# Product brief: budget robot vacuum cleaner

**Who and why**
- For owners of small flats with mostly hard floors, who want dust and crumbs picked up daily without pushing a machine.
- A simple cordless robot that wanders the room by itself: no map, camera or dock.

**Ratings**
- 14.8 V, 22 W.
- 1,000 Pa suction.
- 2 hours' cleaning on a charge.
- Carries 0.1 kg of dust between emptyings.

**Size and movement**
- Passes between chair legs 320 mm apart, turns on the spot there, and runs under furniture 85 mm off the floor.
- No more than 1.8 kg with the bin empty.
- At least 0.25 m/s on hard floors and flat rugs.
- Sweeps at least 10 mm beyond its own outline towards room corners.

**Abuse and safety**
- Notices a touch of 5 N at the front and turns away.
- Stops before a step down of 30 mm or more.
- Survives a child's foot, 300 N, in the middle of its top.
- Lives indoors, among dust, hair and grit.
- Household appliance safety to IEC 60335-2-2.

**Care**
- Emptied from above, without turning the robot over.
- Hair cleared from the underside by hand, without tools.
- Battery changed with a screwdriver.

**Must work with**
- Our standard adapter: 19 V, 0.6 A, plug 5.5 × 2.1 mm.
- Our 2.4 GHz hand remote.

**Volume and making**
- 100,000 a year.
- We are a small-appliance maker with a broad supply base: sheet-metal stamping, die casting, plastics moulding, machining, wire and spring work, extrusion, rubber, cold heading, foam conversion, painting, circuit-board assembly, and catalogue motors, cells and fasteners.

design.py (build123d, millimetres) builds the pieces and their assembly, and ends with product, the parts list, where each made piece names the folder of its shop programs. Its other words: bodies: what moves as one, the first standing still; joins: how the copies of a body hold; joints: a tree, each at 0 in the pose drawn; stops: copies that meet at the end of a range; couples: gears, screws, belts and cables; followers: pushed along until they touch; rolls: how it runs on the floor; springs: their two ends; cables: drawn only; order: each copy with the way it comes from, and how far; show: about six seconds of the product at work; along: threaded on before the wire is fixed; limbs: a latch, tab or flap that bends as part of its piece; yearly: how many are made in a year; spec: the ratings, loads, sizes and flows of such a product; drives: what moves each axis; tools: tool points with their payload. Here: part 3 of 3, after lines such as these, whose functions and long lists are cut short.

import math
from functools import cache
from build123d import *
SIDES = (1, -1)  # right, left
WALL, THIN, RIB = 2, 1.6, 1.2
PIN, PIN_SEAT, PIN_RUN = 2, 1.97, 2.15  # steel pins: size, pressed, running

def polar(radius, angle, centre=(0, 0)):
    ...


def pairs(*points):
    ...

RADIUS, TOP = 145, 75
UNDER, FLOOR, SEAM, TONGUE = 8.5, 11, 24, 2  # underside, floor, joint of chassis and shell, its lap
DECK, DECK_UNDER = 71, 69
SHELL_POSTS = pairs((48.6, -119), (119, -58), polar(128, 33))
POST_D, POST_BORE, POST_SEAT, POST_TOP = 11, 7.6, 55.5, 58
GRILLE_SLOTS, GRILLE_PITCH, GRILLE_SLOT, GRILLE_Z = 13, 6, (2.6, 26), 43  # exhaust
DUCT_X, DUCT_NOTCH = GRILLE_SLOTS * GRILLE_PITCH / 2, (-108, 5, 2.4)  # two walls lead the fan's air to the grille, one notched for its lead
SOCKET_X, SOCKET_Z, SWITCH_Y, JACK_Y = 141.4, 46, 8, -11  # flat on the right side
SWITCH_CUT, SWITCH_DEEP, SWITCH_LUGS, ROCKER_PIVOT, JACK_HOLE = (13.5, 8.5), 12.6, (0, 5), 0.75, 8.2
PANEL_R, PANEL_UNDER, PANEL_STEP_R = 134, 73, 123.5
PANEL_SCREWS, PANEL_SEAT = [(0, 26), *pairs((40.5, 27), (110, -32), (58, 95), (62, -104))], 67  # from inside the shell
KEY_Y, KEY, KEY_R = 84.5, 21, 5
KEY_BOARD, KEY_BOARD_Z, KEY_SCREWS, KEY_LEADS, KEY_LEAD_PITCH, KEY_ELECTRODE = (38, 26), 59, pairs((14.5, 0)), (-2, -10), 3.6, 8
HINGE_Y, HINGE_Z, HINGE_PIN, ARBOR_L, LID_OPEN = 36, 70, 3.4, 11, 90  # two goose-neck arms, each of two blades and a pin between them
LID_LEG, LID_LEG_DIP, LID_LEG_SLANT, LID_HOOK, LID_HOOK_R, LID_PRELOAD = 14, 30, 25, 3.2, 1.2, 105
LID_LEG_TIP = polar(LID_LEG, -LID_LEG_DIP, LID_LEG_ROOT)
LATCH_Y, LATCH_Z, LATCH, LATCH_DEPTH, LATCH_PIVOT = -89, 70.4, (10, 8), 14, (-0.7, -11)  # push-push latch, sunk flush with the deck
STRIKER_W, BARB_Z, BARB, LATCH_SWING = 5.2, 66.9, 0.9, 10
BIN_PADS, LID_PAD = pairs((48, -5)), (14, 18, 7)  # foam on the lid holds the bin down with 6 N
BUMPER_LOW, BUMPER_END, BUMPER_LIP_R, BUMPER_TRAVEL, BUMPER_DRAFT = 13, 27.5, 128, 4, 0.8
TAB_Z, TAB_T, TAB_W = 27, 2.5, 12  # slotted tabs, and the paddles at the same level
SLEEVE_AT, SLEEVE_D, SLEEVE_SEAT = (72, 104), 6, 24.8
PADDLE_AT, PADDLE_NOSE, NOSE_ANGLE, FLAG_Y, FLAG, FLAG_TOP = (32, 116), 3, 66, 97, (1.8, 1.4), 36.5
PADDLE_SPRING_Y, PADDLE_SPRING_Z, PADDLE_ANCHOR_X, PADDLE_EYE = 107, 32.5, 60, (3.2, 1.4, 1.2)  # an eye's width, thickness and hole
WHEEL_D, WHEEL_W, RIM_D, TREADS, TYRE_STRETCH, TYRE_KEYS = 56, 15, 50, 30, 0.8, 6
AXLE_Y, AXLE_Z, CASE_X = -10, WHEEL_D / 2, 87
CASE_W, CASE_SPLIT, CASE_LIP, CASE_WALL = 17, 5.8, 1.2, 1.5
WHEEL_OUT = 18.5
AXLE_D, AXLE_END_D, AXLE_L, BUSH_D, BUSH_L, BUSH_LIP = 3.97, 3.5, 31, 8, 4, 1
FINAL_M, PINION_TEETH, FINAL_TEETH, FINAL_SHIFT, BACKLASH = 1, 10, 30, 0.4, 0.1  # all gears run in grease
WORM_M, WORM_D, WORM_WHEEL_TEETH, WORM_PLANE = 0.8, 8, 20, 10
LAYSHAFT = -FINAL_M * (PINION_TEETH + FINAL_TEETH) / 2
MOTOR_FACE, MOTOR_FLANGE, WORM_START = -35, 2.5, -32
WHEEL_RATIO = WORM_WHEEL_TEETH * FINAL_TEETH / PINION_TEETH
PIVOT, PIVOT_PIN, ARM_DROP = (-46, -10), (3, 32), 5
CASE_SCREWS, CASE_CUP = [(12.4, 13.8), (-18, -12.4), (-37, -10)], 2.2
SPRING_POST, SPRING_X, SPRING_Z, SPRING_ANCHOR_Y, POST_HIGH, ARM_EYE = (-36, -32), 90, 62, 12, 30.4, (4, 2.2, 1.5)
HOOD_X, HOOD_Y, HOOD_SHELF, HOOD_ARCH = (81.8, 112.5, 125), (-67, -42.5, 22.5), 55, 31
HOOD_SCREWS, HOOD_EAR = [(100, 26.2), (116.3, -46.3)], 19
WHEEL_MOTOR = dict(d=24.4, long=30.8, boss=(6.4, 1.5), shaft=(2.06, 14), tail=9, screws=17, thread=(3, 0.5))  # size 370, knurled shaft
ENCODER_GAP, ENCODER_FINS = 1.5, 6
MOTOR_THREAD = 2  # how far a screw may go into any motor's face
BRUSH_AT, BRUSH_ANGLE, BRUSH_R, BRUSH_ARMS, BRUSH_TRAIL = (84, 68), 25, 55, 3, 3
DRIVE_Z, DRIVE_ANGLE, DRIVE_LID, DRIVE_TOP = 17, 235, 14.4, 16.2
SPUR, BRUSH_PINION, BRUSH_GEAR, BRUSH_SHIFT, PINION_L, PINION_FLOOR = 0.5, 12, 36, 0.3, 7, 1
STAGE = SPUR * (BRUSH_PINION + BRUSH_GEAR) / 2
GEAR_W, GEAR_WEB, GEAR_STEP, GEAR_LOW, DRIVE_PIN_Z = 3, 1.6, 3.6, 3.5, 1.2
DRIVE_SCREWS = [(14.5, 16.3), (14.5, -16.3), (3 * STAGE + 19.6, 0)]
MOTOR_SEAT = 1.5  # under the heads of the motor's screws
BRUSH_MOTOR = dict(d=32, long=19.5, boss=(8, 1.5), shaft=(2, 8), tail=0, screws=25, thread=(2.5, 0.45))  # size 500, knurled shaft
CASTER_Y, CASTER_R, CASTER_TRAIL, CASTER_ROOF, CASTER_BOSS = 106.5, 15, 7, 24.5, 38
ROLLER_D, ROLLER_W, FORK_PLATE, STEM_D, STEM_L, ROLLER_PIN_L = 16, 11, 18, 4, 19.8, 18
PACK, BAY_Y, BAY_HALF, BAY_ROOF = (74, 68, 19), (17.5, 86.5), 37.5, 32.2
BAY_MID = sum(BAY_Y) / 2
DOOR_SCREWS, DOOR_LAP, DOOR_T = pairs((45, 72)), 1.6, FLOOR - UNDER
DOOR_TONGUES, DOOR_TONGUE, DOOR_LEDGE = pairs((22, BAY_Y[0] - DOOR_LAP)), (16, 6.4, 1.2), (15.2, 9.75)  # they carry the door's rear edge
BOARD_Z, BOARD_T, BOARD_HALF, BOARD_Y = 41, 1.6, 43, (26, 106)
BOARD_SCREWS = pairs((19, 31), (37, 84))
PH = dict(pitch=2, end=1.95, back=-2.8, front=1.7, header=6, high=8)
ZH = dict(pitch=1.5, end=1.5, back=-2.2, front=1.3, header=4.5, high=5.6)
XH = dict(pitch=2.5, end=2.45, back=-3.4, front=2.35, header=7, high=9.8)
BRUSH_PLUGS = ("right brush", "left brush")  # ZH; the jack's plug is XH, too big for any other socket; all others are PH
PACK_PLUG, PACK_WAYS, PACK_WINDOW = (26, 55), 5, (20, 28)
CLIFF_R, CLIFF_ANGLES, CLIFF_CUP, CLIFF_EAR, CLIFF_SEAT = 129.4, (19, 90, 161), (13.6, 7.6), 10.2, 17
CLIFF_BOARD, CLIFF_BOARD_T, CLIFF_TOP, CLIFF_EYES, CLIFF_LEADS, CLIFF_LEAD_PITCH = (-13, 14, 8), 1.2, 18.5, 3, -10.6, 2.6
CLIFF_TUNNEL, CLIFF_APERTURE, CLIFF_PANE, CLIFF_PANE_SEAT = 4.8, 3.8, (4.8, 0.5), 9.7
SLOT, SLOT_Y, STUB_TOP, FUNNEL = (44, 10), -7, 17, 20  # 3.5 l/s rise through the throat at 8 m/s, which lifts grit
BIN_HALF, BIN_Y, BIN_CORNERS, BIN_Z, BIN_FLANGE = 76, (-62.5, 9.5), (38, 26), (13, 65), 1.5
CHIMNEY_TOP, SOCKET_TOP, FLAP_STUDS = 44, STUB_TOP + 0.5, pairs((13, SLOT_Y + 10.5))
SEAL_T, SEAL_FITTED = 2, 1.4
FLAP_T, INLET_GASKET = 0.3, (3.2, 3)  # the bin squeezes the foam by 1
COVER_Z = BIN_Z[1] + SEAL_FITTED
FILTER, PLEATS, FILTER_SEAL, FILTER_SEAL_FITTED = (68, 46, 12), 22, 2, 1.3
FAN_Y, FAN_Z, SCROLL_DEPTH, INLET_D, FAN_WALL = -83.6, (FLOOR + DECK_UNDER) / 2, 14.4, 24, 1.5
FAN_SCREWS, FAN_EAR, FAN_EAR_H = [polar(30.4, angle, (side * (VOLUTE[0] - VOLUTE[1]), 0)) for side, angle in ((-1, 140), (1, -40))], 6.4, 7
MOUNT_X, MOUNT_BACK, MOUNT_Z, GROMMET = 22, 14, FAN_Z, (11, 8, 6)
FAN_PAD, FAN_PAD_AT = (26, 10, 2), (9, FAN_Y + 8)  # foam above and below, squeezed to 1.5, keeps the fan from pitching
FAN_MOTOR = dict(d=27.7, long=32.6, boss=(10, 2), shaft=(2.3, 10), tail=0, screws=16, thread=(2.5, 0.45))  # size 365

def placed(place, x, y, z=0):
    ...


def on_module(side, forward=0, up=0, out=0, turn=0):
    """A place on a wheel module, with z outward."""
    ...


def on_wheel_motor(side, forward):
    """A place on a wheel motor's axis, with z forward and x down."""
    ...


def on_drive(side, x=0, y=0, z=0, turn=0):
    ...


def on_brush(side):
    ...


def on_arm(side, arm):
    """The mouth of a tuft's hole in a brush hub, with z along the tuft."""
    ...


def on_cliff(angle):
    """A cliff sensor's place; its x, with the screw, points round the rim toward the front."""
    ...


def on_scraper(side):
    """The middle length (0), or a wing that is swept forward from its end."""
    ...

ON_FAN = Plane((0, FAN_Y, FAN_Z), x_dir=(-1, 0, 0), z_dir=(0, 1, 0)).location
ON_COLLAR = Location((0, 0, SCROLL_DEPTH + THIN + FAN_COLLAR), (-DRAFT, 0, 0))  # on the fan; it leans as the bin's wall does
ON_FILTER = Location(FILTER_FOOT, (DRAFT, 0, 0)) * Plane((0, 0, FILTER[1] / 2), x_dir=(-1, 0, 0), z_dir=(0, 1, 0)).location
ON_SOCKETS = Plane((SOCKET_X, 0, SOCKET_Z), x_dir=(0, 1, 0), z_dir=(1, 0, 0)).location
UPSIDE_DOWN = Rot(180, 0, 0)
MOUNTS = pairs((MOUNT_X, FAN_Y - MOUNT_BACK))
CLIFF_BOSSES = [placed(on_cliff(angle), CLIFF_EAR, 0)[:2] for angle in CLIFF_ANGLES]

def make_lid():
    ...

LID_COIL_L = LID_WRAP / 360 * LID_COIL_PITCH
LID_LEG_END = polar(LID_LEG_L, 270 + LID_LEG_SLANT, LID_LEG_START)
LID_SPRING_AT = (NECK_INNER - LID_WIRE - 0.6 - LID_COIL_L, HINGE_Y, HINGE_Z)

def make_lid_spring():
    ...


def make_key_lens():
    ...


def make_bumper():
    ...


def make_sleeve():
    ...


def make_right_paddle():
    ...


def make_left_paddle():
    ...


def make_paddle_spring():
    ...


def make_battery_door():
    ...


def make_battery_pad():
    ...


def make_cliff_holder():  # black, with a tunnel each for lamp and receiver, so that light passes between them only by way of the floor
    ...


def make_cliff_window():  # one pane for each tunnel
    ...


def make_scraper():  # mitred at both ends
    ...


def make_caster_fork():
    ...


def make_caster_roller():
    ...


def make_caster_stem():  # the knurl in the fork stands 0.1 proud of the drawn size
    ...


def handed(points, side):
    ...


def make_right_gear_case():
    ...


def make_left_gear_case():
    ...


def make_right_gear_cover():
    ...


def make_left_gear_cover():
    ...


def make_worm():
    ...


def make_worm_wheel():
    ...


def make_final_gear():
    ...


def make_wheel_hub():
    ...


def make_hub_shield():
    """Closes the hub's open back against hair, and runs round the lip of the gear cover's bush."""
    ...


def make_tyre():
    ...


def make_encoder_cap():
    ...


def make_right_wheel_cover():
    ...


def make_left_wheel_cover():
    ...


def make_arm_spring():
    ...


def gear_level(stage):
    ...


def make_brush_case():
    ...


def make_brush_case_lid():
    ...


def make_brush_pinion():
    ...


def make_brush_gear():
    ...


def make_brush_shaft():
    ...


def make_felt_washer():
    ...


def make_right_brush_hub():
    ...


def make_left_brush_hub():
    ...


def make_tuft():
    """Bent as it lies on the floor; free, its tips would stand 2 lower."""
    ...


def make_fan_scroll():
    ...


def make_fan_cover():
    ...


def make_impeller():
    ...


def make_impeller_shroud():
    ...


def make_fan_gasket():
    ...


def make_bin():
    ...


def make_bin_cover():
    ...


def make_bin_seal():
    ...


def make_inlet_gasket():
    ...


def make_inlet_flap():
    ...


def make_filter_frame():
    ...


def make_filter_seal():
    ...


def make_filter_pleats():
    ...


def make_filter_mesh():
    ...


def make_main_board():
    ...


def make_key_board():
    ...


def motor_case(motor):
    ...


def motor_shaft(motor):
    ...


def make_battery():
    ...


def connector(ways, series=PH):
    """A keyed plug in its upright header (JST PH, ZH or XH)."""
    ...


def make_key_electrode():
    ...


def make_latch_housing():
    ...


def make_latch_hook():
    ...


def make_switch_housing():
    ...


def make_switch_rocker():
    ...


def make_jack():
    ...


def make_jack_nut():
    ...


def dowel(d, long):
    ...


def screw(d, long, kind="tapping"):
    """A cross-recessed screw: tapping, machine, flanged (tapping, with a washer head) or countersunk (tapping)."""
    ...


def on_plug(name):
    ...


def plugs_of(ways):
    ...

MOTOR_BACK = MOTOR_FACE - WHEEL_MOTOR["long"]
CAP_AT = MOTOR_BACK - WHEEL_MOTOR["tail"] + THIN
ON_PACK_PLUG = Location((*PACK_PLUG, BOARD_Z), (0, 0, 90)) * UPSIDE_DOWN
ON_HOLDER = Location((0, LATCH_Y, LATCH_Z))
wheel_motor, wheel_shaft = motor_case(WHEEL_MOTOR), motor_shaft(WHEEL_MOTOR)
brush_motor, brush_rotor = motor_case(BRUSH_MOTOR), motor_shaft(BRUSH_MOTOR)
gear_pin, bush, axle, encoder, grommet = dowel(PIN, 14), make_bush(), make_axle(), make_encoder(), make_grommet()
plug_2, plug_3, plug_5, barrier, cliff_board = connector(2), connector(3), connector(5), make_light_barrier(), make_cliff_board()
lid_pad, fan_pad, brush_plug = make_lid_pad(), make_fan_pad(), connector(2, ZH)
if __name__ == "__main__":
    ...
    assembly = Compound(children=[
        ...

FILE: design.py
        *[Location((*at, PANEL_SEAT - THIN)) * UPSIDE_DOWN * screw(2.2, 6.5) for at in PANEL_SCREWS],  # Panel screw
        Location((0, KEY_Y, DECK)) * make_key_lens(),  # Key lens-1
        Location() * make_lid(),  # Lid-1
        *[Location((*at, PANEL_UNDER - LID_PAD[2])) * lid_pad for at in BIN_PADS],  # Lid pad
        Location(LID_SPRING_AT) * make_lid_spring(),  # Lid spring-1
        ON_HOLDER * make_latch_housing(),  # Latch housing-1
        ON_HOLDER * make_latch_hook(),  # Latch hook-1
        *[Location((*at, POST_SEAT)) * UPSIDE_DOWN * screw(2.9, 13) for at in SHELL_POSTS],  # Shell screw
        Location() * make_bumper(),  # Bumper-1
        *[Location((*at, SLEEVE_SEAT)) * make_sleeve() for at in pairs(SLEEVE_AT)],  # Sleeve
        *[Location((*at, SLEEVE_SEAT - 1.5)) * UPSIDE_DOWN * screw(2.9, 16) for at in pairs(SLEEVE_AT)],  # Sleeve screw
        Location((*pairs(PADDLE_AT)[0], TAB_Z)) * make_right_paddle(),  # Right paddle-1
        Location((*pairs(PADDLE_AT)[1], TAB_Z)) * make_left_paddle(),  # Left paddle-1
        *[Location((*at, TAB_Z + TAB_T + 1.7)) * screw(2.9, 9.5, "flanged") for at in pairs(PADDLE_AT)],  # Paddle screw
        *[Location((side * PADDLE_AT[0], PADDLE_SPRING_Y, PADDLE_SPRING_Z), (0, side * 90, 0)) * make_paddle_spring() for side in SIDES],  # Paddle spring
        on_module(1) * make_right_gear_case(),  # Right gear case-1
        on_module(-1) * make_left_gear_case(),  # Left gear case-1
        on_module(1) * make_right_gear_cover(),  # Right gear cover-1
        on_module(-1) * make_left_gear_cover(),  # Left gear cover-1
        *[on_module(side, *at, CASE_CUP) * UPSIDE_DOWN * screw(2.2, 9.5) for side in SIDES for at in CASE_SCREWS],  # Case screw
        *[on_module(side, out=out) * bush for side in SIDES for out in (0, CASE_W - BUSH_L)],  # Bush
        *[on_wheel_motor(side, MOTOR_FACE) * wheel_motor for side in SIDES],  # Wheel motor
        *[on_wheel_motor(side, MOTOR_FACE) * wheel_shaft for side in SIDES],  # Wheel motor shaft
        *[on_wheel_motor(side, MOTOR_FACE + MOTOR_FLANGE + 0.03) * Pos(k * WHEEL_MOTOR["screws"] / 2, 0) * screw(3, 4, "machine") for side in SIDES for k in SIDES],  # Wheel motor screw
        *[on_wheel_motor(side, MOTOR_BACK - ENCODER_GAP) * encoder for side in SIDES],  # Encoder
        *[on_wheel_motor(side, CAP_AT) * make_encoder_cap() for side in SIDES],  # Encoder cap
        *[on_wheel_motor(side, WORM_START) * make_worm() for side in SIDES],  # Worm
        *[on_module(side, LAYSHAFT, out=1) * gear_pin for side in SIDES],  # Worm wheel pin
        *[on_module(side, LAYSHAFT) * make_worm_wheel() for side in SIDES],  # Worm wheel
        *[on_module(side, turn=180 / FINAL_TEETH) * make_final_gear() for side in SIDES],  # Final gear
        *[on_module(side) * axle for side in SIDES],  # Axle
        *[on_module(side, out=WHEEL_OUT) * make_wheel_hub() for side in SIDES],  # Wheel hub
        *[on_module(side, out=WHEEL_OUT) * make_hub_shield() for side in SIDES],  # Hub shield
        *[on_module(side, out=WHEEL_OUT) * make_tyre() for side in SIDES],  # Tyre
        *[on_module(side, *PIVOT, HOOD_X[0] - CASE_X - 0.3) * dowel(*PIVOT_PIN) for side in SIDES],  # Pivot pin
        Location() * make_right_wheel_cover(),  # Right wheel cover-1
        Location() * make_left_wheel_cover(),  # Left wheel cover-1
        *[Location((*at, HOOD_EAR + WALL)) * screw(2.9, 9.5) for at in pairs(*HOOD_SCREWS)],  # Wheel cover screw
        *[Location((side * SPRING_X, AXLE_Y + SPRING_POST[1], SPRING_Z), (-90, 0, 0)) * make_arm_spring() for side in SIDES],  # Arm spring
        Location((0, CASTER_Y, 0)) * make_caster_fork(),  # Caster fork-1
        Location((0, CASTER_Y, CASTER_BOSS + 0.3 - STEM_L)) * make_caster_stem(),  # Caster stem-1
        Location((0, CASTER_Y - CASTER_TRAIL, ROLLER_D / 2), (0, 90, 0)) * make_caster_roller(),  # Caster roller-1
        Location((-ROLLER_PIN_L / 2, CASTER_Y - CASTER_TRAIL, ROLLER_D / 2), (0, 90, 0)) * dowel(PIN, ROLLER_PIN_L),  # Roller pin-1
        *[on_drive(side) * make_brush_case() for side in SIDES],  # Brush case
        *[on_drive(side) * make_brush_case_lid() for side in SIDES],  # Brush case lid
        *[on_drive(side, *at, DRIVE_TOP) * screw(2.9, 22) for side in SIDES for at in DRIVE_SCREWS],  # Brush case screw
        *[on_drive(side, 3 * STAGE, 0, DRIVE_TOP, 90) * UPSIDE_DOWN * brush_motor for side in SIDES],  # Brush motor
        *[on_drive(side, 3 * STAGE, 0, DRIVE_TOP) * UPSIDE_DOWN * brush_rotor for side in SIDES],  # Brush motor shaft
        *[on_drive(side, 3 * STAGE, k * BRUSH_MOTOR["screws"] / 2, DRIVE_TOP - MOTOR_SEAT) * UPSIDE_DOWN * screw(2.5, 3, "machine") for side in SIDES for k in SIDES],  # Brush motor screw
        *[on_drive(side, 3 * STAGE, 0, DRIVE_TOP - BRUSH_MOTOR["shaft"][1] - PINION_FLOOR, 180 / BRUSH_PINION) * make_brush_pinion() for side in SIDES],  # Brush pinion
        *[on_drive(side, stage * STAGE, 0, DRIVE_PIN_Z) * gear_pin for side in SIDES for stage in range(3)],  # Brush gear pin
        *[on_drive(side, 2 * STAGE, 0, gear_level(2)) * make_brush_gear() for side in SIDES],  # First brush gear
        *[on_drive(side, STAGE, 0, gear_level(1), 180 / BRUSH_PINION) * make_brush_gear() for side in SIDES],  # Second brush gear
        *[on_drive(side, 0, 0, gear_level(0), side * (BRUSH_ANGLE - DRIVE_ANGLE)) * make_brush_shaft() for side in SIDES],  # Brush shaft
        *[on_drive(side, 0, 0, -WALL - 1) * make_felt_washer() for side in SIDES],  # Felt washer
        on_brush(1) * make_right_brush_hub(),  # Right brush hub-1
        on_brush(-1) * make_left_brush_hub(),  # Left brush hub-1
        *[on_brush(side) * on_arm(side, arm) * make_tuft() for side in SIDES for arm in range(BRUSH_ARMS)],  # Bristle tuft
        ON_FAN * make_fan_scroll(),  # Fan scroll-1
        ON_FAN * make_fan_cover(),  # Fan cover-1
        *[ON_FAN * Pos(*at) * UPSIDE_DOWN * screw(2.2, 13) for at in FAN_SCREWS],  # Fan cover screw
        ON_FAN * motor_case(FAN_MOTOR),  # Fan motor-1
        ON_FAN * motor_shaft(FAN_MOTOR),  # Fan motor shaft-1
        *[ON_FAN * Pos(*at, FAN_WALL) * screw(2.5, 3, "machine") for at in pairs((FAN_MOTOR["screws"] / 2, 0))],  # Fan motor screw
        ON_FAN * make_impeller(),  # Impeller-1
        ON_FAN * make_impeller_shroud(),  # Impeller shroud-1
        ON_FAN * ON_COLLAR * make_fan_gasket(),  # Fan gasket-1
        *[Location((side * FAN_PAD_AT[0], FAN_PAD_AT[1], z)) * fan_pad for side, z in zip(SIDES, (FLOOR, DECK_UNDER - FAN_PAD[2]))],  # Fan pad
        *[Location((*at, MOUNT_Z)) * grommet for at in MOUNTS],  # Grommet
        *[Location((*at, MOUNT_Z + GROMMET[2] / 2)) * screw(2.9, 9.5, "flanged") for at in MOUNTS],  # Fan mount screw
        Location() * make_bin(),  # Bin-1
        Location() * make_bin_cover(),  # Bin cover-1
        Location((0, 0, COVER_Z - SEAL_T)) * make_bin_seal(),  # Bin seal-1
        Location((0, 0, CHIMNEY_TOP)) * make_inlet_flap(),  # Inlet flap-1
        ON_FILTER * make_filter_frame(),  # Filter frame-1
        ON_FILTER * Pos(0, 0, -FILTER_SEAL) * make_filter_seal(),  # Filter seal-1
        ON_FILTER * make_filter_pleats(),  # Filter pleats-1
        ON_FILTER * make_filter_mesh(),  # Filter mesh-1
        Location((0, 0, FLOOR)) * make_inlet_gasket(),  # Inlet gasket-1
        *[Pos(0, 0, UNDER) * on_scraper(side) * make_scraper() for side in (0, *SIDES)],  # Scraper
        Location((0, BAY_MID, FLOOR)) * make_battery(),  # Battery-1
        Location((0, BAY_MID, BAY_ROOF - 3)) * make_battery_pad(),  # Battery pad-1
        Location((0, 0, UNDER)) * make_battery_door(),  # Battery door-1
        *[Location((*at, UNDER)) * UPSIDE_DOWN * screw(2.9, 9.5, "countersunk") for at in DOOR_SCREWS],  # Door screw
        Location((0, 0, BOARD_Z)) * make_main_board(),  # Main board-1
        *[Location((*at, BOARD_Z + BOARD_T)) * screw(2.9, 8) for at in BOARD_SCREWS],  # Board screw
        on_plug("fan") * plug_2,  # Connector 2-way-1
        on_plug("jack") * connector(2, XH),  # Jack connector-1
        *[on_plug(name) * brush_plug for name in BRUSH_PLUGS],  # Brush connector
        *[on_plug(name) * plug_3 for name in plugs_of(3)],  # Connector 3-way
        on_plug("switch") * connector(4),  # Connector 4-way-1
        *[place * plug_5 for place in [*map(on_plug, plugs_of(5)), ON_PACK_PLUG]],  # Connector 5-way
        *[Location((side * PADDLE_AT[0], FLAG_Y, BOARD_Z)) * UPSIDE_DOWN * barrier for side in SIDES],  # Light barrier
        Location((0, KEY_Y, KEY_BOARD_Z)) * make_key_board(),  # Key board-1
        Location((0, KEY_Y, KEY_BOARD_Z + BOARD_T)) * make_key_electrode(),  # Key electrode-1
        *[Location((x, KEY_Y + y, KEY_BOARD_Z)) * UPSIDE_DOWN * screw(2.2, 6.5) for x, y in KEY_SCREWS],  # Key board screw
        *[on_cliff(angle) * Pos(0, 0, CLIFF_TOP) * make_cliff_holder() for angle in CLIFF_ANGLES],  # Cliff holder
        *[on_cliff(angle) * Pos(side * CLIFF_EYES, 0, CLIFF_PANE_SEAT - CLIFF_PANE[1]) * make_cliff_window() for angle in CLIFF_ANGLES for side in SIDES],  # Cliff window
        *[on_cliff(angle) * Pos(0, 0, CLIFF_TOP + CLIFF_BOARD_T) * UPSIDE_DOWN * cliff_board for angle in CLIFF_ANGLES],  # Cliff board
        *[Location((*at, CLIFF_TOP + CLIFF_BOARD_T)) * screw(2.2, 8) for at in CLIFF_BOSSES],  # Cliff screw
        ON_SOCKETS * Pos(SWITCH_Y, 0) * make_switch_housing(),  # Switch housing-1
        ON_SOCKETS * Pos(SWITCH_Y, 0) * make_switch_rocker(),  # Switch rocker-1
        ON_SOCKETS * Pos(JACK_Y, 0) * make_jack(),  # Charge jack-1
        ON_SOCKETS * Pos(JACK_Y, 0, -5.93) * make_jack_nut(),  # Jack nut-1
    ])


UP, DOWN, AHEAD, BACK = [0, 0, 1], [0, 0, -1], [0, 1, 0], [0, -1, 0]
WHITE, PINK, BLACK, GREY = "#f2f2f2 plastic", "#e8b0c8 plastic", "black plastic", "#8a8c90 plastic"
HANDS = [(1, "right", 1), (-1, "left", 2)]  # side, its word, its copies' number


def copies(piece, first, last=None):
    return [f"{piece}-{k}" for k in range(first, (last or first) + 1)]


def share(piece, n, each):
    """The copies of a piece that belong to side number n."""
    return copies(piece, (n - 1) * each + 1, n * each)


def made(material, finish, **more):
    return {"material": material, "finish": finish, **more}


def bought(name, material, finish, grams, **more):
    return {"bought": name, "material": material, "finish": finish, "grams": grams, **more}


def motor_threads(motor):
    d, pitch = motor["thread"]
    return [{"male": False, "d": d, "pitch": pitch, "from": [x, 0, 0], "to": [x, 0, -MOTOR_THREAD]} for x, _ in pairs((motor["screws"] / 2, 0))]


def tapping(name, grams, start=0):
    return bought(name, "steel", "zinc steel", grams, threads=[{"male": True, "d": 2.9, "pitch": -1.1, "from": [0, 0, start], "to": [0, 0, -9.5]}])


def put(names, way, travel, **more):
    return {"put": [names] if isinstance(names, str) else names, "from": way, "travel": travel, **more}


def hinge(name, on, at, axis, **more):
    return {"name": name, "type": "hinge", "on": on, "moves": name, "at": list(at), "axis": axis, **more}


def harness(plug, d, colours, way, ends, body="frame", series=PH, twist=None):
    """The cores of a lead: each leaves its pin of the plug, runs beside the others along the way, and ends by its own points, the last with a direction.
    Colours and ends are in the order of the pins, from pin 1. At the way's point with the index twist, the lead stands on edge and turns over."""
    middle, cores = (len(ends) - 1) / 2, []
    pins = [Vector(placed(plug, (k - middle) * series["pitch"], -0.5, series["high"])) for k in range(len(ends))]
    path = [sum(pins, Vector()) / len(pins), *map(Vector, way), Vector(ends[0][0])]
    sideways = [(after - before).cross(Vector(UP)).normalized() for before, after in zip(path, path[2:])]
    pitch = math.copysign(d + 0.05, sideways[0].dot(pins[-1] - pins[0]))
    if twist is not None:
        sideways[twist:] = [Vector(UP), *[-across_way for across_way in sideways[twist + 1:]]]
    for k, (pin, colour, (*last, end, heading)) in enumerate(zip(pins, colours.split(), ends)):
        points = [list(point + across_way * (k - middle) * pitch) for point, across_way in zip(path[1:], sideways)] + [list(point) for point in last]
        through = [["frame", list(pin), list(plug.z_axis.direction)], *[["frame", point] for point in points], [body, list(end), heading]]
        cores.append({"d": d, "finish": f"{colour} rubber", "through": through})
    return cores


def handed_way(points, side):
    return [(side * x, y, z) for x, y, z in points]


def cliff_ends(angle):
    """The sensor's pads: supply, signal and the lamp's return."""
    return [(placed(on_cliff(angle), CLIFF_LEADS, k * CLIFF_LEAD_PITCH, CLIFF_TOP + CLIFF_BOARD_T), DOWN) for k in (-1, 0, 1)]


POWER, SIGNAL = 1.3, 0.9  # 24 and 28 AWG over the insulation
WHEEL_MOTOR_NAME = "brushed DC motor 370, 12 V, 6000 rpm, 0.25 A, knurled shaft and rear shaft"
BRUSH_MOTOR_NAME = "brushed DC motor 500, 12 V, 4600 rpm, 0.1 A, knurled shaft"
FAN_MOTOR_NAME = "brushed DC motor 365, 12 V 10 W, 15000 rpm, knurled shaft"
LATCH_NAME, SWITCH_NAME = "push-push latch 10 x 8, snap-in", "rectangular rocker switch 15 x 10.5, cut-out 13.5 x 8.5, 1-pole, 6 A, right-angle lugs"
FLANGED = "washer-head tapping screw 2.9 x 9.5"

# The foam is closed-cell EPDM sponge, ASTM D1056 grade 2A0, 12 kPa at a quarter: airtight, and soft enough for clips and latch.
# Bin and cover are of the clear grade, MABS; the key's lens is smoked, not opaque
pieces = {
    "Chassis": made("ABS", "#2b2b2d plastic"), "Upper shell": made("ABS", WHITE), "Bumper": made("ABS", WHITE),
    "Top panel": made("ABS", PINK), "Lid": made("ABS", PINK), "Key lens": made("PC", BLACK), "Lid spring": made("spring steel", "steel"),
    "Sleeve": made("acetal (POM)", WHITE), "Right paddle": made("acetal (POM)", BLACK), "Left paddle": made("acetal (POM)", BLACK),
    "Paddle spring": made("spring steel", "steel"),
    "Right gear case": made("ABS", GREY), "Left gear case": made("ABS", GREY), "Right gear cover": made("ABS", GREY), "Left gear cover": made("ABS", GREY),
    "Worm": made("brass C360", "brass"), "Worm wheel": made("acetal (POM)", WHITE), "Final gear": made("PA6", "#e6dfc8 plastic"),
    "Encoder cap": made("acetal (POM)", BLACK),
    "Axle": made("cold-heading steel C10C", "nickel"), "Wheel hub": made("ABS", GREY), "Hub shield": made("ABS", GREY), "Tyre": made("rubber NR", "black rubber"),
    "Right wheel cover": made("ABS", BLACK), "Left wheel cover": made("ABS", BLACK), "Arm spring": made("spring steel", "steel"),
    "Caster fork": made("acetal (POM)", BLACK), "Caster roller": made("PA6", WHITE), "Caster stem": made("cold-heading steel C10C", "nickel"),
    "Brush case": made("acetal (POM)", BLACK), "Brush case lid": made("ABS", BLACK), "Brush pinion": made("acetal (POM)", WHITE),
    "First brush gear": made("PA6", "#e6dfc8 plastic"), "Second brush gear": made("acetal (POM)", WHITE), "Brush shaft": made("PA6", "#e6dfc8 plastic"),
    "Felt washer": made("felt", "grey felt"), "Right brush hub": made("TPU", BLACK), "Left brush hub": made("TPU", BLACK),
    "Fan scroll": made("ABS", GREY), "Fan cover": made("ABS", GREY), "Impeller": made("ABS", BLACK), "Impeller shroud": made("ABS", BLACK),
    "Fan gasket": made("foam", "black foam"), "Fan pad": made("foam", "black foam"), "Lid pad": made("foam", "black foam"),
    "Bin": made("ABS", "clear"), "Bin cover": made("ABS", "clear"), "Bin seal": made("foam", "black foam"), "Inlet flap": made("rubber NBR", "black rubber"),
    "Filter frame": made("ABS", GREY), "Filter seal": made("foam", "black foam"), "Inlet gasket": made("foam", "black foam"),
    "Scraper": made("rubber EPDM", "black rubber"),
    "Battery pad": made("foam", "black foam"), "Battery door": made("ABS", "#2b2b2d plastic"), "Cliff holder": made("ABS", BLACK),
    "Cliff window": made("PC", "clear"),
    "Main board": made("FR4", "green"), "Key board": made("FR4", "green"), "Cliff board": made("FR4", "green"),
}
for name, piece in pieces.items():
    piece["folder"] = name.lower().replace(" ", "_")
pieces |= {
    "Wheel motor": bought(WHEEL_MOTOR_NAME, "steel", "zinc steel", 49, threads=motor_threads(WHEEL_MOTOR)),
    "Wheel motor shaft": bought(WHEEL_MOTOR_NAME, "steel", "steel", 2),
    "Brush motor": bought(BRUSH_MOTOR_NAME, "steel", "zinc steel", 44, threads=motor_threads(BRUSH_MOTOR)),
    "Brush motor shaft": bought(BRUSH_MOTOR_NAME, "steel", "steel", 0.6),
    "Fan motor": bought(FAN_MOTOR_NAME, "steel", "zinc steel", 58, threads=motor_threads(FAN_MOTOR)),
    "Fan motor shaft": bought(FAN_MOTOR_NAME, "steel", "steel", 2),
    "Encoder": bought("infrared fork encoder for a 370 motor, 3.3 V, with suppression capacitor", "FR4", "green plastic", 1.5),
    "Battery": bought("lithium-ion battery pack 4S1P 18650, 14.8 V 3500 mAh, with protection board and thermistor", "lithium cells in a PVC sleeve",
                      "#2f6fd0 plastic", 206),
    "Latch housing": bought(LATCH_NAME, "acetal", BLACK, 0.9), "Latch hook": bought(LATCH_NAME, "acetal", BLACK, 0.2),
    "Switch housing": bought(SWITCH_NAME, "pa66", BLACK, 1.4), "Switch rocker": bought(SWITCH_NAME, "pa66", BLACK, 0.5),
    "Charge jack": {"bought": "JACK 5.5x2.1"}, "Jack nut": {"bought": "ISO4035 M8x1"},
    **{f"Connector {ways}-way": bought(f"JST PH connector, {ways}-way header with keyed plug, 2 A a contact", "pa66", WHITE, 0.15 * ways) for ways in (2, 3, 4, 5)},
    "Brush connector": bought("JST ZH connector, 2-way header with keyed plug, 1 A a contact", "pa66", WHITE, 0.15),
    "Jack connector": bought("JST XH connector, 2-way header with keyed plug, 3 A a contact", "pa66", WHITE, 0.5),
    "Light barrier": bought("slotted photo-interrupter ITR9608, 3.3 V", "PC", BLACK, 0.6),
    "Key electrode": bought("touch-key contact spring 8 x 14, nickel-plated", "steel", "nickel", 0.3),
    "Bristle tuft": bought("nylon bristle tuft 2.5 x 38, stapled", "PA6", "#3a3438 plastic", 0.2, flexible=True),
    "Filter pleats": bought("pleated HEPA filter paper 64 x 42 x 8", "filter paper", "white paper", 2),
    "Filter mesh": bought("nylon filter mesh 64 x 42", "nylon mesh", WHITE, 0.2),
    "Grommet": bought("rubber anti-vibration grommet 8 x 5.8, 2 mm panel", "rubber NBR", "black rubber", 0.4),
    "Bush": bought("sintered bronze bush 4 x 8 x 4", "sintered bronze SINT-A50, oil-soaked", "bronze, brass-coloured", 1),
    "Worm wheel pin": {"bought": "ISO2338 2x14"}, "Brush gear pin": {"bought": "ISO2338 2x14"}, "Roller pin": {"bought": "ISO2338 2x18"},
    "Pivot pin": {"bought": "ISO2338 3x32"},
    "Paddle screw": tapping(FLANGED, 0.8), "Fan mount screw": tapping(FLANGED, 0.8),
    "Door screw": tapping("countersunk tapping screw ISO 7050 2.9 x 9.5", 0.5, -1.6),
    **{name: {"bought": size} for name, size in {
        "Shell screw": "TAPPING 2.9x13", "Sleeve screw": "TAPPING 2.9x16", "Wheel cover screw": "TAPPING 2.9x9.5", "Brush case screw": "TAPPING 2.9x22",
        "Board screw": "TAPPING 2.9x8", "Panel screw": "TAPPING 2.2x6.5",
        "Case screw": "TAPPING 2.2x9.5", "Fan cover screw": "TAPPING 2.2x13", "Key board screw": "TAPPING 2.2x6.5", "Cliff screw": "TAPPING 2.2x8",
        "Wheel motor screw": "ISO7045 M3x4", "Brush motor screw": "ISO7045 M2.5x3", "Fan motor screw": "ISO7045 M2.5x3",  # these three with a locking patch
    }.items()},
}

BIN_PARTS = ["Bin-1", "Bin cover-1", "Bin seal-1", "Inlet flap-1", "Filter frame-1", "Filter seal-1", "Filter pleats-1", "Filter mesh-1"]
CONNECTORS = [f"Connector {ways}-way-{n + 1}" for ways in (2, 3, 4, 5) for n in range(len(plugs_of(ways)))] + [*copies("Brush connector", 1, len(BRUSH_PLUGS)), "Jack connector-1"]
PACK_CONNECTOR = f"Connector {PACK_WAYS}-way-{len(plugs_of(PACK_WAYS)) + 1}"
bodies = {
    "frame": ["Chassis-1"], "bumper": ["Bumper-1"], "lid": ["Lid-1", *copies("Lid pad", 1, 2)], "latch": ["Latch hook-1"], "switch": ["Switch rocker-1"], "bin": BIN_PARTS,
    "caster": ["Caster fork-1", "Caster stem-1", "Roller pin-1"], "roller": ["Caster roller-1"],
    "fan": ["Fan motor shaft-1", "Impeller-1", "Impeller shroud-1"],
}
joins = [  # the shroud and the hubs' shields are welded by ultrasound; foam, felt and scraper are self-adhesive
    ["Key lens-1", "Upper shell-1", "glue"], ["Latch housing-1", "Upper shell-1", "snap"],
    ["Switch housing-1", "Upper shell-1", "snap"],
    ["Caster stem-1", "Caster fork-1", "press"], ["Roller pin-1", "Caster fork-1", "snap"],
    ["Impeller-1", "Fan motor shaft-1", "press"], ["Impeller shroud-1", "Impeller-1", "weld"], ["Fan gasket-1", "Fan cover-1", "glue"],
    ["Bin cover-1", "Bin-1", "snap"], ["Bin seal-1", "Bin cover-1", "glue"], ["Inlet flap-1", "Bin-1", "glue"],
    *[[f"Filter {name}-1", "Filter frame-1", "glue"] for name in ("pleats", "mesh", "seal")],  # one cassette, changed as a whole
    *[[part, "Chassis-1", "glue"] for part in ("Inlet gasket-1", "Battery pad-1", "Fan pad-1", *copies("Scraper", 1, 3))],
    ["Fan pad-2", "Upper shell-1", "glue"], *[[part, "Lid-1", "glue"] for part in copies("Lid pad", 1, 2)],
    *[[pane, f"Cliff holder-{n}", "glue"] for n in (1, 2, 3) for pane in share("Cliff window", n, 2)],
    ["Key electrode-1", "Key board-1", "solder"],
    *[[part, "Main board-1", "solder"] for part in [*CONNECTORS, PACK_CONNECTOR, *copies("Light barrier", 1, 2)]],  # only a connector's header is soldered
]
joints = [
    # A blow from one side pushes back only that tab, so the bumper also rocks 1.6 degrees about the other sleeve
    {"name": "bumper", "type": "slide", "on": "frame", "moves": "bumper", "at": [0, SLEEVE_AT[1], TAB_Z], "axis": BACK, "range": [0, BUMPER_TRAVEL]},
    # A press of 1 on the lid works the latch, whose own spring and cam then swing its hook
    hinge("latch", "frame", (0, LATCH_Y + LATCH_PIVOT[0], LATCH_Z + LATCH_PIVOT[1]), [1, 0, 0], range=[0, LATCH_SWING],
          holds_by=["Latch hook-1", "Latch housing-1"]),
    hinge("lid", "frame", (0, HINGE_Y, HINGE_Z), [-1, 0, 0], range=[0, LID_OPEN], after={"latch": LATCH_SWING}, holds_by=["Latch hook-1", "Lid-1"]),
    {"name": "bin", "type": "slide", "on": "frame", "moves": "bin", "at": [0, SLOT_Y, BIN_Z[0]], "axis": UP, "range": [0, 70], "comes_out": True,
     "holds_by": "hand", "after": {"latch": LATCH_SWING, "lid": LID_OPEN}},
    hinge("switch", "frame", placed(ON_SOCKETS, SWITCH_Y, 0, ROCKER_PIVOT), UP, range=[0, 22], holds_by=["Switch rocker-1", "Switch housing-1"]),
    hinge("caster", "frame", (0, CASTER_Y, CASTER_ROOF), UP), hinge("roller", "caster", (0, CASTER_Y - CASTER_TRAIL, ROLLER_D / 2), [-1, 0, 0]),
    hinge("fan", "frame", (0, FAN_Y, FAN_Z), AHEAD),
]
stops = [{"joint": "bumper", "at": at, "between": ["Bumper-1", "Sleeve-1"]} for at in (0, BUMPER_TRAVEL)]
stops.append({"joint": "lid", "at": LID_OPEN, "between": ["Lid-1", "Top panel-1"]})
drives = [{"joint": "fan", "by": ["Fan motor-1", "Fan motor shaft-1"], "rated": 0.004, "peak": 0.006, "speed": 15000 * 6}]  # peak: at its driver's limit
springs = [{"copy": "Lid spring-1", "from": ["frame", list(placed(Pos(LID_SPRING_AT), 0, *LID_LEG_TIP))],
            "to": ["lid", list(placed(Pos(LID_SPRING_AT), LID_COIL_L + LID_HOOK_R + LID_HOOK, *LID_LEG_END))]}]
couples, followers, groups = [], [], []

# Rails: the pack gives 14.8 V (16.8 full), 1.5 A at 22 W, through a 4 A fuse and the 6 A rocker switch; the switch is the only stop and cuts every drive.
# 14.8 V feeds three current-limited bridges (wheel motors 0.78 A each, 5-way leads that also carry each encoder; fan 0.8 A, limited to 1.14 A, 2-way lead)
# and two low-side switches (brushes 0.1 A, stalled 0.5 A each, 2-way leads with 1 A contacts); the controller pulses all five down to the motors' 12 V.
# With every motor stalled that is 3.7 A; pack and switch have two 2 A contacts and two cores for each pole.
# A converter gives 3.3 V, 0.1 A, from pack or adapter, for controller, radio, encoders, light barriers, key board (5-way lead) and cliff sensors
# (3-way leads; the third core is the lamp's return, which the controller pulses, so that it can subtract daylight).
# The jack brings 19 V, 0.6 A, through a fuse and a diode to a charger chip, which holds 0.5 A and 16.8 V and reads the pack's thermistor by itself.
# The leads of key, switch and jack lie in loops, long enough to plug them in while the shell stands on edge at the chassis' front right.
pack_top = FLOOR + PACK[2]
pack_loop = [(x, y, pack_top + 1.1) for side in SIDES for x, y in handed([(22, 66), (21, 74), (14, 80.5), (6, 81.5)], side)[::side]]  # slack to unplug it
fan_top, fan_foot = (placed(ON_FAN, 0, k * (FAN_MOTOR["d"] / 2 - 3.5), -FAN_MOTOR["long"] - 2.5) for k in SIDES)
cables = [
    *harness(ON_PACK_PLUG, POWER, "red red white black black", pack_loop, [((-22 - 1.5 * k, BAY_Y[0] + 5, pack_top + 0.6), BACK) for k in range(-2, 3)]),
    *harness(on_plug("switch"), POWER, "red red red red", [(48, 54, 59), (62, 68, 61), (78, 88, 61), (93, 82, 61), (97, 58, 61), (110, 40, 61), (125, 24, 60)],
             [(placed(ON_SOCKETS, SWITCH_Y + x - k * POWER / 2, 3.5, 0.25 - SWITCH_DEEP), DOWN) for x in SWITCH_LUGS for k in SIDES]),
    *harness(on_plug("jack"), POWER, "yellow black", [(48, 45, 62), (68, 58, 64), (80, 76, 64), (90, 70, 64), (94, 46, 64), (119, 17, 65), (128, -1, 62)],
             [(placed(ON_SOCKETS, JACK_Y - k * 1.5, 2.9, -11.5), DOWN) for k in SIDES], series=XH),
    *harness(on_plug("fan"), POWER, "red black", [(-48, 45, 63), (-82, 36, 63), (-97, 12, 63), (-97, -20, 63), (-96, -55, 63), (-74, -88, 45),
                                                 *[(-DUCT_X + dx, DUCT_NOTCH[0], SEAM - 1.1) for dx in (-14, -4, 4)], (-22, -114, 25)],
             [((-18, -122, 38), (-8, -125, 50), fan_top, AHEAD), ((-12, -123, 27), (-4, -125, 29), fan_foot, AHEAD)]),
    *harness(on_plug("key"), SIGNAL, "red black white blue yellow",
             [(-8, 108, 57), (-20, 118, 56), (-45, 114, 56), (-58, 100, 56), (-54, 86, 56), (-38, 83, 56), (-27, 75, 55), (-22, 62, 54), (-10, 58, 53), (-3, 66, 52)],
             [((KEY_LEADS[0] + k * KEY_LEAD_PITCH, KEY_Y + KEY_LEADS[1], KEY_BOARD_Z), UP) for k in range(-2, 3)], twist=2),
    *harness(on_plug("front cliff"), SIGNAL, "red yellow black", [(13, 109, 58), (11, 122, 45)], cliff_ends(CLIFF_ANGLES[1])),
]

for side, hand, n in HANDS:
    Hand, out, inward = hand.title(), [side, 0, 0], [-side, 0, 0]
    case, cover, hood, hub, lever = (f"{Hand} {name}-1" for name in ("gear case", "gear cover", "wheel cover", "brush hub", "paddle"))
    motor, rotor, worm, worm_wheel, gear, shaft = (f"{name}-{n}" for name in ("Wheel motor", "Wheel motor shaft", "Worm", "Worm wheel", "Final gear", "Axle"))
    pinion, first, second, spindle = (f"{name}-{n}" for name in ("Brush pinion", "First brush gear", "Second brush gear", "Brush shaft"))
    bushes, pins, tufts, arm = share("Bush", n, 2), share("Brush gear pin", n, 3), share("Bristle tuft", n, BRUSH_ARMS), f"{hand} arm"
    bodies |= {
        arm: [case, cover, motor, f"Encoder-{n}", f"Worm wheel pin-{n}", f"Pivot pin-{n}", *bushes, *share("Case screw", n, 3),
              *share("Wheel motor screw", n, 2)],
        f"{hand} wheel": [shaft, gear, f"Wheel hub-{n}", f"Hub shield-{n}", f"Tyre-{n}"], f"{hand} worm wheel": [worm_wheel], f"{hand} worm": [rotor, worm, f"Encoder cap-{n}"],
        f"{hand} brush": [spindle, hub, *tufts], f"{hand} second gear": [second], f"{hand} first gear": [first],
        f"{hand} brush rotor": [f"Brush motor shaft-{n}", pinion],
        f"{hand} paddle": [lever],
    }
    # The tyre is stretched over the hub's keys, and the tufts are stapled into their holes
    # Pins and bushes are light push fits, shut in at both ends. Worm, cap, pinion, final gear and hub sit on knurls.
    joins += [[a, b, "press"] for a, b in [
        (bushes[0], case), (bushes[1], cover), (f"Worm wheel pin-{n}", case), (f"Pivot pin-{n}", case), *[(pin, f"Brush case lid-{n}") for pin in pins],
        (worm, rotor), (f"Encoder cap-{n}", rotor), (pinion, f"Brush motor shaft-{n}"), (gear, shaft), (f"Wheel hub-{n}", shaft),
        (f"Tyre-{n}", f"Wheel hub-{n}"), *[(tuft, hub) for tuft in tufts]]]
    joins.append([f"Hub shield-{n}", f"Wheel hub-{n}", "weld"])
    joins += [[f"Encoder-{n}", motor, "solder"], [f"Felt washer-{n}", "Chassis-1", "glue"], [f"Grommet-{n}", "Fan scroll-1", "snap"], [hub, spindle, "snap"]]
    spin = [0, 0, side]  # each brush sweeps inward at the front
    joints += [
        hinge(arm, "frame", placed(on_module(side), *handed([PIVOT], side)[0], CASE_W / 2), [-1, 0, 0], range=[0, ARM_DROP], lifted=True),
        hinge(f"{hand} wheel", arm, placed(on_module(side), 0, 0, WHEEL_OUT + WHEEL_W / 2), [-1, 0, 0]),
        hinge(f"{hand} worm wheel", arm, placed(on_module(side, LAYSHAFT), 0, 0, WORM_PLANE), [-1, 0, 0]),
        hinge(f"{hand} worm", arm, placed(on_wheel_motor(side, LAYSHAFT), 0, 0), AHEAD),
        *[hinge(f"{hand} {name}", "frame", placed(on_drive(side), stage * STAGE, 0, gear_level(stage)), spin)
          for stage, name in enumerate(("brush", "second gear", "first gear", "brush rotor"))],
        hinge(f"{hand} paddle", "frame", (side * PADDLE_AT[0], PADDLE_AT[1], TAB_Z), [0, 0, -side], range=[0, 12]),
    ]
    stops += [{"joint": arm, "at": at, "between": [case, hood]} for at in (0, ARM_DROP)]
    step = -BRUSH_GEAR / BRUSH_PINION
    couples += [
        {"follows": f"{hand} worm wheel", "drive": f"{hand} wheel", "ratio": -FINAL_TEETH / PINION_TEETH, "between": [worm_wheel, gear]},
        {"follows": f"{hand} worm", "drive": f"{hand} worm wheel", "ratio": -WORM_WHEEL_TEETH, "between": [worm, worm_wheel]},
        {"follows": f"{hand} second gear", "drive": f"{hand} brush", "ratio": step, "between": [second, spindle]},
        {"follows": f"{hand} first gear", "drive": f"{hand} second gear", "ratio": step, "between": [first, second]},
        {"follows": f"{hand} brush rotor", "drive": f"{hand} first gear", "ratio": step, "between": [pinion, first]},
    ]
    followers.append({"joint": f"{hand} paddle", "between": [lever, "Bumper-1"], "toward": -1})
    drives += [  # 3 mN m (13 at the current limit) x 60 x 0.45 at the wheel; 1.2 mN m (6 stalled) x 27 x 0.7 at the brush
        {"joint": f"{hand} wheel", "by": [motor, rotor], "rated": 0.08, "peak": 0.35, "speed": 6000 * 6 / WHEEL_RATIO},
        {"joint": f"{hand} brush", "by": [f"Brush motor-{n}", f"Brush motor shaft-{n}"], "rated": 0.022, "peak": 0.11, "speed": round(4600 * 6 / -step**3)},
    ]
    springs += [
        {"copy": f"Arm spring-{n}", "from": [arm, [side * SPRING_X, AXLE_Y + SPRING_POST[1], SPRING_Z]],
         "to": ["frame", [side * SPRING_X, SPRING_ANCHOR_Y, SPRING_Z]]},
        {"copy": f"Paddle spring-{n}", "from": [f"{hand} paddle", [side * PADDLE_AT[0], PADDLE_SPRING_Y, PADDLE_SPRING_Z]],
         "to": ["frame", [side * PADDLE_ANCHOR_X, PADDLE_SPRING_Y, PADDLE_SPRING_Z]]},
    ]
    encoder_pads = [placed(on_wheel_motor(side, MOTOR_BACK - ENCODER_GAP), *polar(11, 180 + 10 * k), -RIB / 2) for k in range(-2, 3)]
    # The two brush motors are wired opposite ways round, and so turn against each other.
    terminals = [placed(on_drive(side, 3 * STAGE, 0, DRIVE_TOP), side * k * (BRUSH_MOTOR["d"] / 2 - 3.5), 0, BRUSH_MOTOR["long"] + 3) for k in SIDES]
    cables += [
        *harness(on_plug(f"{hand} wheel"), SIGNAL, "red blue orange white black",
                 handed_way([(48, 34, 60), (80, 30, 60), (96, 10, 59.5), (97, -20, 59.5), (97, -50, 59.5), (97, -68, 62)], side),
                 [(at, DOWN) for at in encoder_pads], arm),
        *harness(on_plug(f"{hand} brush"), SIGNAL, "red black", handed_way([(46, 62, 60), (52, 58, 65)], side), [(at, DOWN) for at in terminals], series=ZH),
        *harness(on_plug(f"{hand} cliff"), SIGNAL, "red yellow black", handed_way([(48, 72, 59), (92, 60, 52), (117, 42, 38)], side),
                 cliff_ends(CLIFF_ANGLES[1 - side]), twist=1),
    ]
    groups += [
        {"group": f"{hand} axle", "steps": [{"put": [shaft]}, put(gear, inward, 16)]},
        {"group": f"{hand} gear cover", "steps": [{"put": [cover]}, put(bushes[1], inward, 16)]},
        {"group": f"{hand} wheel", "steps": [{"put": [f"Wheel hub-{n}"]}, put(f"Hub shield-{n}", inward, 10), put(f"Tyre-{n}", out, 20)]},
        {"group": f"{hand} module", "steps": [
            {"put": [case]}, put(bushes[0], out, 20), put([motor, rotor], BACK, 30), put(share("Wheel motor screw", n, 2), AHEAD, 10), put(worm, AHEAD, 15),
            put(f"Encoder-{n}", BACK, 12), put(f"Encoder cap-{n}", BACK, 10), put(f"@{hand} axle", out, 25), put(f"Worm wheel pin-{n}", out, 20),
            put(worm_wheel, out, 20),
            put(f"@{hand} gear cover", out, 35), put(share("Case screw", n, 3), inward, 15), put(f"Pivot pin-{n}", inward, 35),
            put(f"@{hand} wheel", out, 20)]},
        {"group": f"{hand} brush drive", "steps": [
            {"put": [f"Brush case lid-{n}"]}, put([f"Brush motor-{n}", f"Brush motor shaft-{n}"], UP, 12), put(share("Brush motor screw", n, 2), DOWN, 8),
            put(pinion, DOWN, 10),
            put(pins, DOWN, 16), put(first, DOWN, 16), put(second, DOWN, 16), put(spindle, DOWN, 12), put(f"Brush case-{n}", DOWN, 32)]},
        {"group": f"{hand} brush", "steps": [{"put": [hub]}, *[put(tuft, list((on_brush(side) * on_arm(side, k)).z_axis.direction), 10)
                                                                for k, tuft in enumerate(tufts)]]},
    ]

order = groups + [
    {"group": "roller", "steps": [{"put": ["Caster roller-1"]}, put("Roller pin-1", [1, 0, 0], 20)]},
    {"group": "caster", "steps": [{"put": ["Caster fork-1"]}, put("@roller", DOWN, 16)]},
    {"group": "impeller", "steps": [{"put": ["Impeller-1"]}, put("Impeller shroud-1", AHEAD, 5)]},
    {"group": "fan", "steps": [
        {"put": ["Fan scroll-1"]}, put(["Fan motor-1", "Fan motor shaft-1"], BACK, 32), put(copies("Fan motor screw", 1, 2), AHEAD, 20),
        put("@impeller", AHEAD, 16),
        put("Fan cover-1", AHEAD, 12), put(copies("Fan cover screw", 1, 2), BACK, 16), put("Fan gasket-1", AHEAD, 5), put(copies("Grommet", 1, 2), BACK, 14)]},
    {"group": "main board", "steps": [{"put": ["Main board-1"]}, put(CONNECTORS, UP, 6), put([PACK_CONNECTOR, *copies("Light barrier", 1, 2)], DOWN, 6)]},
    *[{"group": f"cliff holder {n}", "steps": [{"put": [f"Cliff holder-{n}"]}, put(share("Cliff window", n, 2), DOWN, 4)]} for n in (1, 2, 3)],
    {"group": "lid", "steps": [{"put": ["Lid-1"]}, put(copies("Lid pad", 1, 2), DOWN, 8)]},
    {"group": "key board", "steps": [{"put": ["Key board-1"]}, put("Key electrode-1", UP, 5)]},
    {"group": "shell", "steps": [
        {"put": ["Upper shell-1"]}, put(["Switch housing-1", "Switch rocker-1"], [1, 0, 0], 22), put("Charge jack-1", [1, 0, 0], 18),
        put("Jack nut-1", [-1, 0, 0], 12),
        put(["Latch housing-1", "Latch hook-1"], UP, 20), put("@key board", DOWN, 55), put(copies("Key board screw", 1, 2), DOWN, 10),
        put("Fan pad-2", DOWN, 60), put("@lid", UP, 30, aside={"Latch hook-1": [0, -1.2, 0]}),
        {"put": ["Lid spring-1"], "path": [[0.7 - ARBOR_L, 0, 0], [0, 0, -60]]},  # with the lid open, it is wound only 15 degrees under its seat
        put("Top panel-1", UP, 10), put(copies("Panel screw", 1, len(PANEL_SCREWS)), DOWN, 10), put("Key lens-1", UP, 8)]},
    {"group": "filter", "steps": [{"put": ["Filter frame-1"]},
                                  *[put(f"Filter {name}-1", list(-ON_FILTER.z_axis.direction), 14) for name in ("mesh", "pleats", "seal")]]},
    {"group": "bin cover", "steps": [{"put": ["Bin cover-1"]}, put("Bin seal-1", DOWN, 16)]},
    {"group": "bin", "steps": [{"put": ["Bin-1"]}, put("Inlet flap-1", UP, 25), put("@filter", list(ON_FILTER.y_axis.direction), 55),
                               put("@bin cover", UP, 15)]},
    {"put": ["Chassis-1"]}, put(["Scraper-1", "Battery pad-1", *copies("Felt washer", 1, 2)], DOWN, 30), put(copies("Scraper", 2, 3), DOWN, 10),
    put(["Inlet gasket-1", "Fan pad-1"], UP, 12),
    put("@caster", DOWN, 25), put("Caster stem-1", UP, 22),
    *[put(f"@cliff holder {n}", UP, 20) for n in (1, 2, 3)], put(copies("Cliff board", 1, 3), UP, 10), put(copies("Cliff screw", 1, 3), UP, 12),
    put("@right module", UP, 60), put("@left module", UP, 60), put(["Right wheel cover-1", "Left wheel cover-1"], UP, 60),
    put(copies("Wheel cover screw", 1, 4), UP, 14),
    put(copies("Arm spring", 1, 2), UP, 10),
    put("@right brush drive", UP, 35), put("@left brush drive", UP, 35), put(copies("Brush case screw", 1, 6), UP, 26),
    put("@fan", UP, 50), put(copies("Fan mount screw", 1, 2), UP, 14),
    put(["Right paddle-1", "Left paddle-1"], UP, 15), put(copies("Paddle screw", 1, 2), UP, 14), put(copies("Paddle spring", 1, 2), UP, 10),
    put("@main board", UP, 25), put(copies("Board screw", 1, 4), UP, 12),
    put("@shell", UP, 70), put(copies("Shell screw", 1, 6), DOWN, 65),
    put("@bin", UP, 65),  # with the lid open
    put("Bumper-1", AHEAD, 60), put(copies("Sleeve", 1, 2), DOWN, 25), put(copies("Sleeve screw", 1, 2), DOWN, 35),
    put("Battery-1", DOWN, 25),
    {"put": ["Battery door-1"], "turn": {"at": [0, *DOOR_LEDGE], "axis": [-1, 0, 0], "angle": 8}, "path": [[0, *polar(3.2, -8)], [0, 0, -10]]},  # tongues first
    put(copies("Door screw", 1, 2), DOWN, 12),
    put("@right brush", DOWN, 15), put("@left brush", DOWN, 15),
]

SWEEP = {"right brush": 1080, "left brush": 1080, "fan": 7200}

product = {
    "name": "Robot vacuum cleaner",
    "yearly": 100000,
    "pieces": pieces, "bodies": bodies, "joins": joins, "joints": joints, "stops": stops, "couples": couples, "followers": followers,
    "drives": drives, "springs": springs, "cables": cables, "order": order,
    "limbs": [{"name": "inlet flap", "of": "Inlet flap-1", "box": [[-SLOT[0], -SLOT[0], -1], [SLOT[0], SLOT_Y + SLOT[1] / 2, 1]],
               "at": [0, SLOT_Y + SLOT[1] / 2, CHIMNEY_TOP + FLAP_T / 2], "axis": [-1, 0, 0], "range": [0, 45]}],
    "rolls": {"along": AHEAD, "wheels": [["right wheel", "Tyre-1"], ["left wheel", "Tyre-2"], ["roller", "Caster roller-1"]]},
    "tools": [{"on": "Bin-1", "at": [0, SLOT_Y, UNDER], "payload_kg": 0.1}],
    "show": [
        {"move": {"roll": 250, **SWEEP}, "seconds": 2.5, "steady": True},
        {"move": {"bumper": BUMPER_TRAVEL}, "seconds": 0.3},
        {"move": {"roll": 150, "bumper": 0, "caster": 180, **{joint: 1.4 * angle for joint, angle in SWEEP.items()}}, "seconds": 1, "steady": True},
        {"move": {"latch": LATCH_SWING}, "seconds": 0.2}, {"move": {"lid": LID_OPEN}, "seconds": 1}, {"move": {"bin": 70}, "seconds": 1},
    ],
    "spec": {
        "size": [2 * RADIUS, 2 * RADIUS, TOP], "grams": 1610, "volts": 14.8, "watts": 22, "run_hours": 2,
        "flows": [{"of": "air", "bar": 0.01, "in": [0, SLOT_Y, UNDER + 2], "out": [0, 1 - RADIUS, GRILLE_Z], "open": {"inlet flap": 45}}],
    },
}
